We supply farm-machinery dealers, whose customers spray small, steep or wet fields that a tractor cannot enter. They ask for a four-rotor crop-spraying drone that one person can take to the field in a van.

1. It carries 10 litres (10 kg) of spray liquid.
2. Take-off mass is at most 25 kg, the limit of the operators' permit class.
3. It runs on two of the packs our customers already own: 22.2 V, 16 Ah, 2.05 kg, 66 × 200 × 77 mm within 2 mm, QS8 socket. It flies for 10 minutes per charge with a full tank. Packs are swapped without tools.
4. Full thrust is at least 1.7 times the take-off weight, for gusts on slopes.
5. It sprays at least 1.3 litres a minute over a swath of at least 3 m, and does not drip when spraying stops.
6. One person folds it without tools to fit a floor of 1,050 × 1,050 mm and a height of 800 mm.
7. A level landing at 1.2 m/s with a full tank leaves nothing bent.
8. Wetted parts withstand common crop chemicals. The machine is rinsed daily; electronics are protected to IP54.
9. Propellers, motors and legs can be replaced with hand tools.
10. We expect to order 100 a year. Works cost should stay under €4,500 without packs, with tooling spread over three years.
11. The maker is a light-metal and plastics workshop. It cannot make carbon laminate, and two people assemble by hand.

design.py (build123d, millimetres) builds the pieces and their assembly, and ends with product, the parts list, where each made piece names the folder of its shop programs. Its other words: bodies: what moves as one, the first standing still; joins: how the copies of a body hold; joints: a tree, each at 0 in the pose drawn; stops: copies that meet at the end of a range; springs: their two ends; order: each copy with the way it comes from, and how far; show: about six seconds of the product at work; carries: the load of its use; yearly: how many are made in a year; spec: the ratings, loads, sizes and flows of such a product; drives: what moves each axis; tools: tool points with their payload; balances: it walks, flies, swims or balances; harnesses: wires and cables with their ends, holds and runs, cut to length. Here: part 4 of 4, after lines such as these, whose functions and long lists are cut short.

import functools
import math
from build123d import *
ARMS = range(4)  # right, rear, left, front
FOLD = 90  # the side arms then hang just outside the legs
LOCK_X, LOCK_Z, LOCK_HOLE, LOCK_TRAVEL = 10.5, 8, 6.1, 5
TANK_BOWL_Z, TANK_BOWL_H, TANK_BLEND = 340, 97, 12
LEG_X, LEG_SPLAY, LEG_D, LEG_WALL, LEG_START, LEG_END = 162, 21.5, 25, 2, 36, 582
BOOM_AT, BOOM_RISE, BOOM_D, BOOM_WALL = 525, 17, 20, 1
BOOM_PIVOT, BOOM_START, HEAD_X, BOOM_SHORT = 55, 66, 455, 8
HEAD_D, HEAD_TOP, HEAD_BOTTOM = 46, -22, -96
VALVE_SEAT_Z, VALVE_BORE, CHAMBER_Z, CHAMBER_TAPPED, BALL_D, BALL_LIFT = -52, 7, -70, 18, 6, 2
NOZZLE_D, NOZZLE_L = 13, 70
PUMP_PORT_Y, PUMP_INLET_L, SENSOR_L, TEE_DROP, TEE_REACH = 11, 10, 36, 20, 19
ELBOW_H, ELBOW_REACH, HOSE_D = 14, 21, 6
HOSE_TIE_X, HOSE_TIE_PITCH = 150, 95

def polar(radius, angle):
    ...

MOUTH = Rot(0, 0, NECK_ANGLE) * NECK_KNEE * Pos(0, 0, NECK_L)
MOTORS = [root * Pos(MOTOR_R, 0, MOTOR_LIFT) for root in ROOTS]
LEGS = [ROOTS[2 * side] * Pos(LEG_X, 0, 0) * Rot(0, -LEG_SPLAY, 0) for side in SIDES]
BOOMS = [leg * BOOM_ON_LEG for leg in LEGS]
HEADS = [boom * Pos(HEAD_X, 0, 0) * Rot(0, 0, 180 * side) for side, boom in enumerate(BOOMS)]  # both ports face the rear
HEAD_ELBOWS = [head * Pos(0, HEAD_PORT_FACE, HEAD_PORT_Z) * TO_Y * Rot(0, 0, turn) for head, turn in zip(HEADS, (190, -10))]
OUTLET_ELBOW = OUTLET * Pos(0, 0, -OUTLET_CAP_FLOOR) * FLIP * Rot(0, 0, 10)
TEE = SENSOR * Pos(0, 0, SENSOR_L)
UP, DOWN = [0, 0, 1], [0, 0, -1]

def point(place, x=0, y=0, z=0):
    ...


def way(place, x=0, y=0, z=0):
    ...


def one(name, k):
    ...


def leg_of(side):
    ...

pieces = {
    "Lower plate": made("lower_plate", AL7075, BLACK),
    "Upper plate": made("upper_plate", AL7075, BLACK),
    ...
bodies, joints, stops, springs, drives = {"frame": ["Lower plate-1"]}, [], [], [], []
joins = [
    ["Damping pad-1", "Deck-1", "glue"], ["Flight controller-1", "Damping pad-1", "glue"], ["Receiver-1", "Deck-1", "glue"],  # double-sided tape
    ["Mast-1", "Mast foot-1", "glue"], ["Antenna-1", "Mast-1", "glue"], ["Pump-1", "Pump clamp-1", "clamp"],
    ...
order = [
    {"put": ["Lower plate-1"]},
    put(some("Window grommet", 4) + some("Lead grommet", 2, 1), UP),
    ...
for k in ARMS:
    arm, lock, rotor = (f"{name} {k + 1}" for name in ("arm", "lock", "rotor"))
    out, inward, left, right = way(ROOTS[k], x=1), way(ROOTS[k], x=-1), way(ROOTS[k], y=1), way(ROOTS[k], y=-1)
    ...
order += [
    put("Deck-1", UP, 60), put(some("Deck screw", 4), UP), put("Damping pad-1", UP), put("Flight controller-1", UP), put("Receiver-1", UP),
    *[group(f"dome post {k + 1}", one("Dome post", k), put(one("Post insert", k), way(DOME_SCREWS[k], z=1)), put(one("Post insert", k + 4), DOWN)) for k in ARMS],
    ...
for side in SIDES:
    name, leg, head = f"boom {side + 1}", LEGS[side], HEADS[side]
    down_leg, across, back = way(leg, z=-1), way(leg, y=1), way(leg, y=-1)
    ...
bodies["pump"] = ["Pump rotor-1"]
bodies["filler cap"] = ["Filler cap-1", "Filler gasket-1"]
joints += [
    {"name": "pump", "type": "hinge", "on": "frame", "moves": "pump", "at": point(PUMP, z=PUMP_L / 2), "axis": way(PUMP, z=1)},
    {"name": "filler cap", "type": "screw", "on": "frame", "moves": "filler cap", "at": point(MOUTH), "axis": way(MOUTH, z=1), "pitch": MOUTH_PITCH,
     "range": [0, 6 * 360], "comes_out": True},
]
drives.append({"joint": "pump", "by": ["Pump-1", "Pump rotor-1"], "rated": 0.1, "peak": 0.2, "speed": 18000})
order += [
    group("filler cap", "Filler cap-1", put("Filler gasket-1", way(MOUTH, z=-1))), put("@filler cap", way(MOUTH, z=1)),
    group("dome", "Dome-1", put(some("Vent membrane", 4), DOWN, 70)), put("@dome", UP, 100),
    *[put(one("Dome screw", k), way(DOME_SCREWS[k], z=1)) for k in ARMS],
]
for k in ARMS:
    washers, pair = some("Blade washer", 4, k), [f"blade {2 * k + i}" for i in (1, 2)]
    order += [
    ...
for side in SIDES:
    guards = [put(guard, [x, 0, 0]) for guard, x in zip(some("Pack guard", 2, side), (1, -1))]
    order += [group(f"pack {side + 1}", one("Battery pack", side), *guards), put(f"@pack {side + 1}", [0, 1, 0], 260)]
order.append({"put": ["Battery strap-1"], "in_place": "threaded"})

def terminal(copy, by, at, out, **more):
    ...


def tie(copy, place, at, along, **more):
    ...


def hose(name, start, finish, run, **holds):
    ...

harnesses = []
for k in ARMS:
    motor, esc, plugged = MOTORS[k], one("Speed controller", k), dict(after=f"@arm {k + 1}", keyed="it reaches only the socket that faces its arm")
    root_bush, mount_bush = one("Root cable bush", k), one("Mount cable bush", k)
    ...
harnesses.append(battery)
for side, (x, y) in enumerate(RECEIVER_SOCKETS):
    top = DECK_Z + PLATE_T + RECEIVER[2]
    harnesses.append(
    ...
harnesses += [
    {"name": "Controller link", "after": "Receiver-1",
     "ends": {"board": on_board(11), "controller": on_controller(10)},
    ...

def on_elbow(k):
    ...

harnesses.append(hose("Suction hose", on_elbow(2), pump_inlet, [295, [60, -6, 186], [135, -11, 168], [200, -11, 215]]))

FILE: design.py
for side, hand in enumerate((1, -1)):
    reach = (LEG_D + HOSE_D + 0.4) / 2
    behind, under = polar((BOOM_D + HOSE_D + 0.4) / 2, -35)
    ties = {f"tie {i + 1}": tie(one("Boom", side), BOOMS[side], (HOSE_TIE_X + i * HOSE_TIE_PITCH, hand * behind, under), (1, 0, 0)) for i in range(3)}
    span = [558, [130, 16, 186], [55, 18, 168], [-120, 0, 165], [-285, -28, 172]] if side else [140]
    crossing = ((*polar(reach, 50), -436), (0.7, -0.6, -0.4)) if side else ((0, reach, -435), (0.3, 0, -1))
    harnesses.append(hose(
        f"Boom hose {side + 1}", terminal("Hose tee-1", "fitting", point(TEE, hand * TEE_REACH, 0, TEE_DROP), way(TEE, x=hand)), on_elbow(side),
        [*span, "leg", (260, 275)[side], point(BOOMS[side], 10, hand * 40, 40), point(BOOMS[side], BOOM_PIVOT, hand * 34, -30), "tie 1", HOSE_TIE_PITCH + 0.5, "tie 2", HOSE_TIE_PITCH + 0.5, "tie 3", 104],
        leg=tie(leg_of(side), LEGS[side], *crossing), **ties))


def each(joint, value, count=4):
    return {f"{joint} {k + 1}": value for k in range(count)}


def spin(turns):
    return {f"rotor {k + 1}": 360 * turns * (1 if k % 2 else -1) for k in ARMS}


product = {
    "name": "Four-rotor 10 litre crop spraying drone",
    "yearly": 100,
    "pieces": pieces,
    "bodies": bodies,
    "joins": joins,
    "joints": joints,
    "stops": stops,
    "springs": springs,
    "drives": drives,
    "tools": [{"on": "Tank-1", "at": [0, 0, TANK_BOWL_Z], "payload_kg": 10}],
    "balances": True,  # it flies; without power it stands on its skids
    "carries": [{"on": ["Tank-1"], "newtons": 100}],
    "harnesses": harnesses,
    "order": order,
    "show": [
        {"move": {**spin(8), "pump": 2880, **each("valve", BALL_LIFT, 2)}, "seconds": 3, "steady": True},
        {"move": {**each("valve", 0, 2), **each("lock", LOCK_TRAVEL), **{f"blade {i + 1}": FOLD * (-1) ** (i + i // 2 + 1) for i in range(8)}}, "seconds": 0.6},
        {"move": {**each("fold", FOLD), **each("boom", FOLD, 2)}, "seconds": 1.2},
        {"move": {**each("fold", 0), **each("boom", 0, 2)}, "seconds": 1.2},
        {"move": {**each("lock", 0), **each("blade", 0, 8)}, "seconds": 0.6},
    ],
    "spec": {
        "grams": 15000,
        "volts": 44.4,
        "watts": 3200,
        "ip": 54,
        "run_hours": 0.17,
        "flows": [
            {"of": "water", "bar": 0, "in": point(MOUTH, z=-5), "out": point(OUTLET_ELBOW, ELBOW_REACH - 2, 0, ELBOW_H)},
            {"of": "water", "bar": 3, "in": point(HEAD_ELBOWS[0], ELBOW_REACH - 2, 0, ELBOW_H), "out": point(HEADS[0], z=HEAD_BOTTOM - NOZZLE_L),
             "open": {"valve 1": BALL_LIFT}, "shut": {"valve 1": 0}},
        ],
        "loads": [{"on": "Motor base-1", "newtons": 125, "way": UP, "at": point(MOTORS[0])}, {"in": "Head body-1", "bar": 6}],  # full thrust, the pump's pressure
    },
}
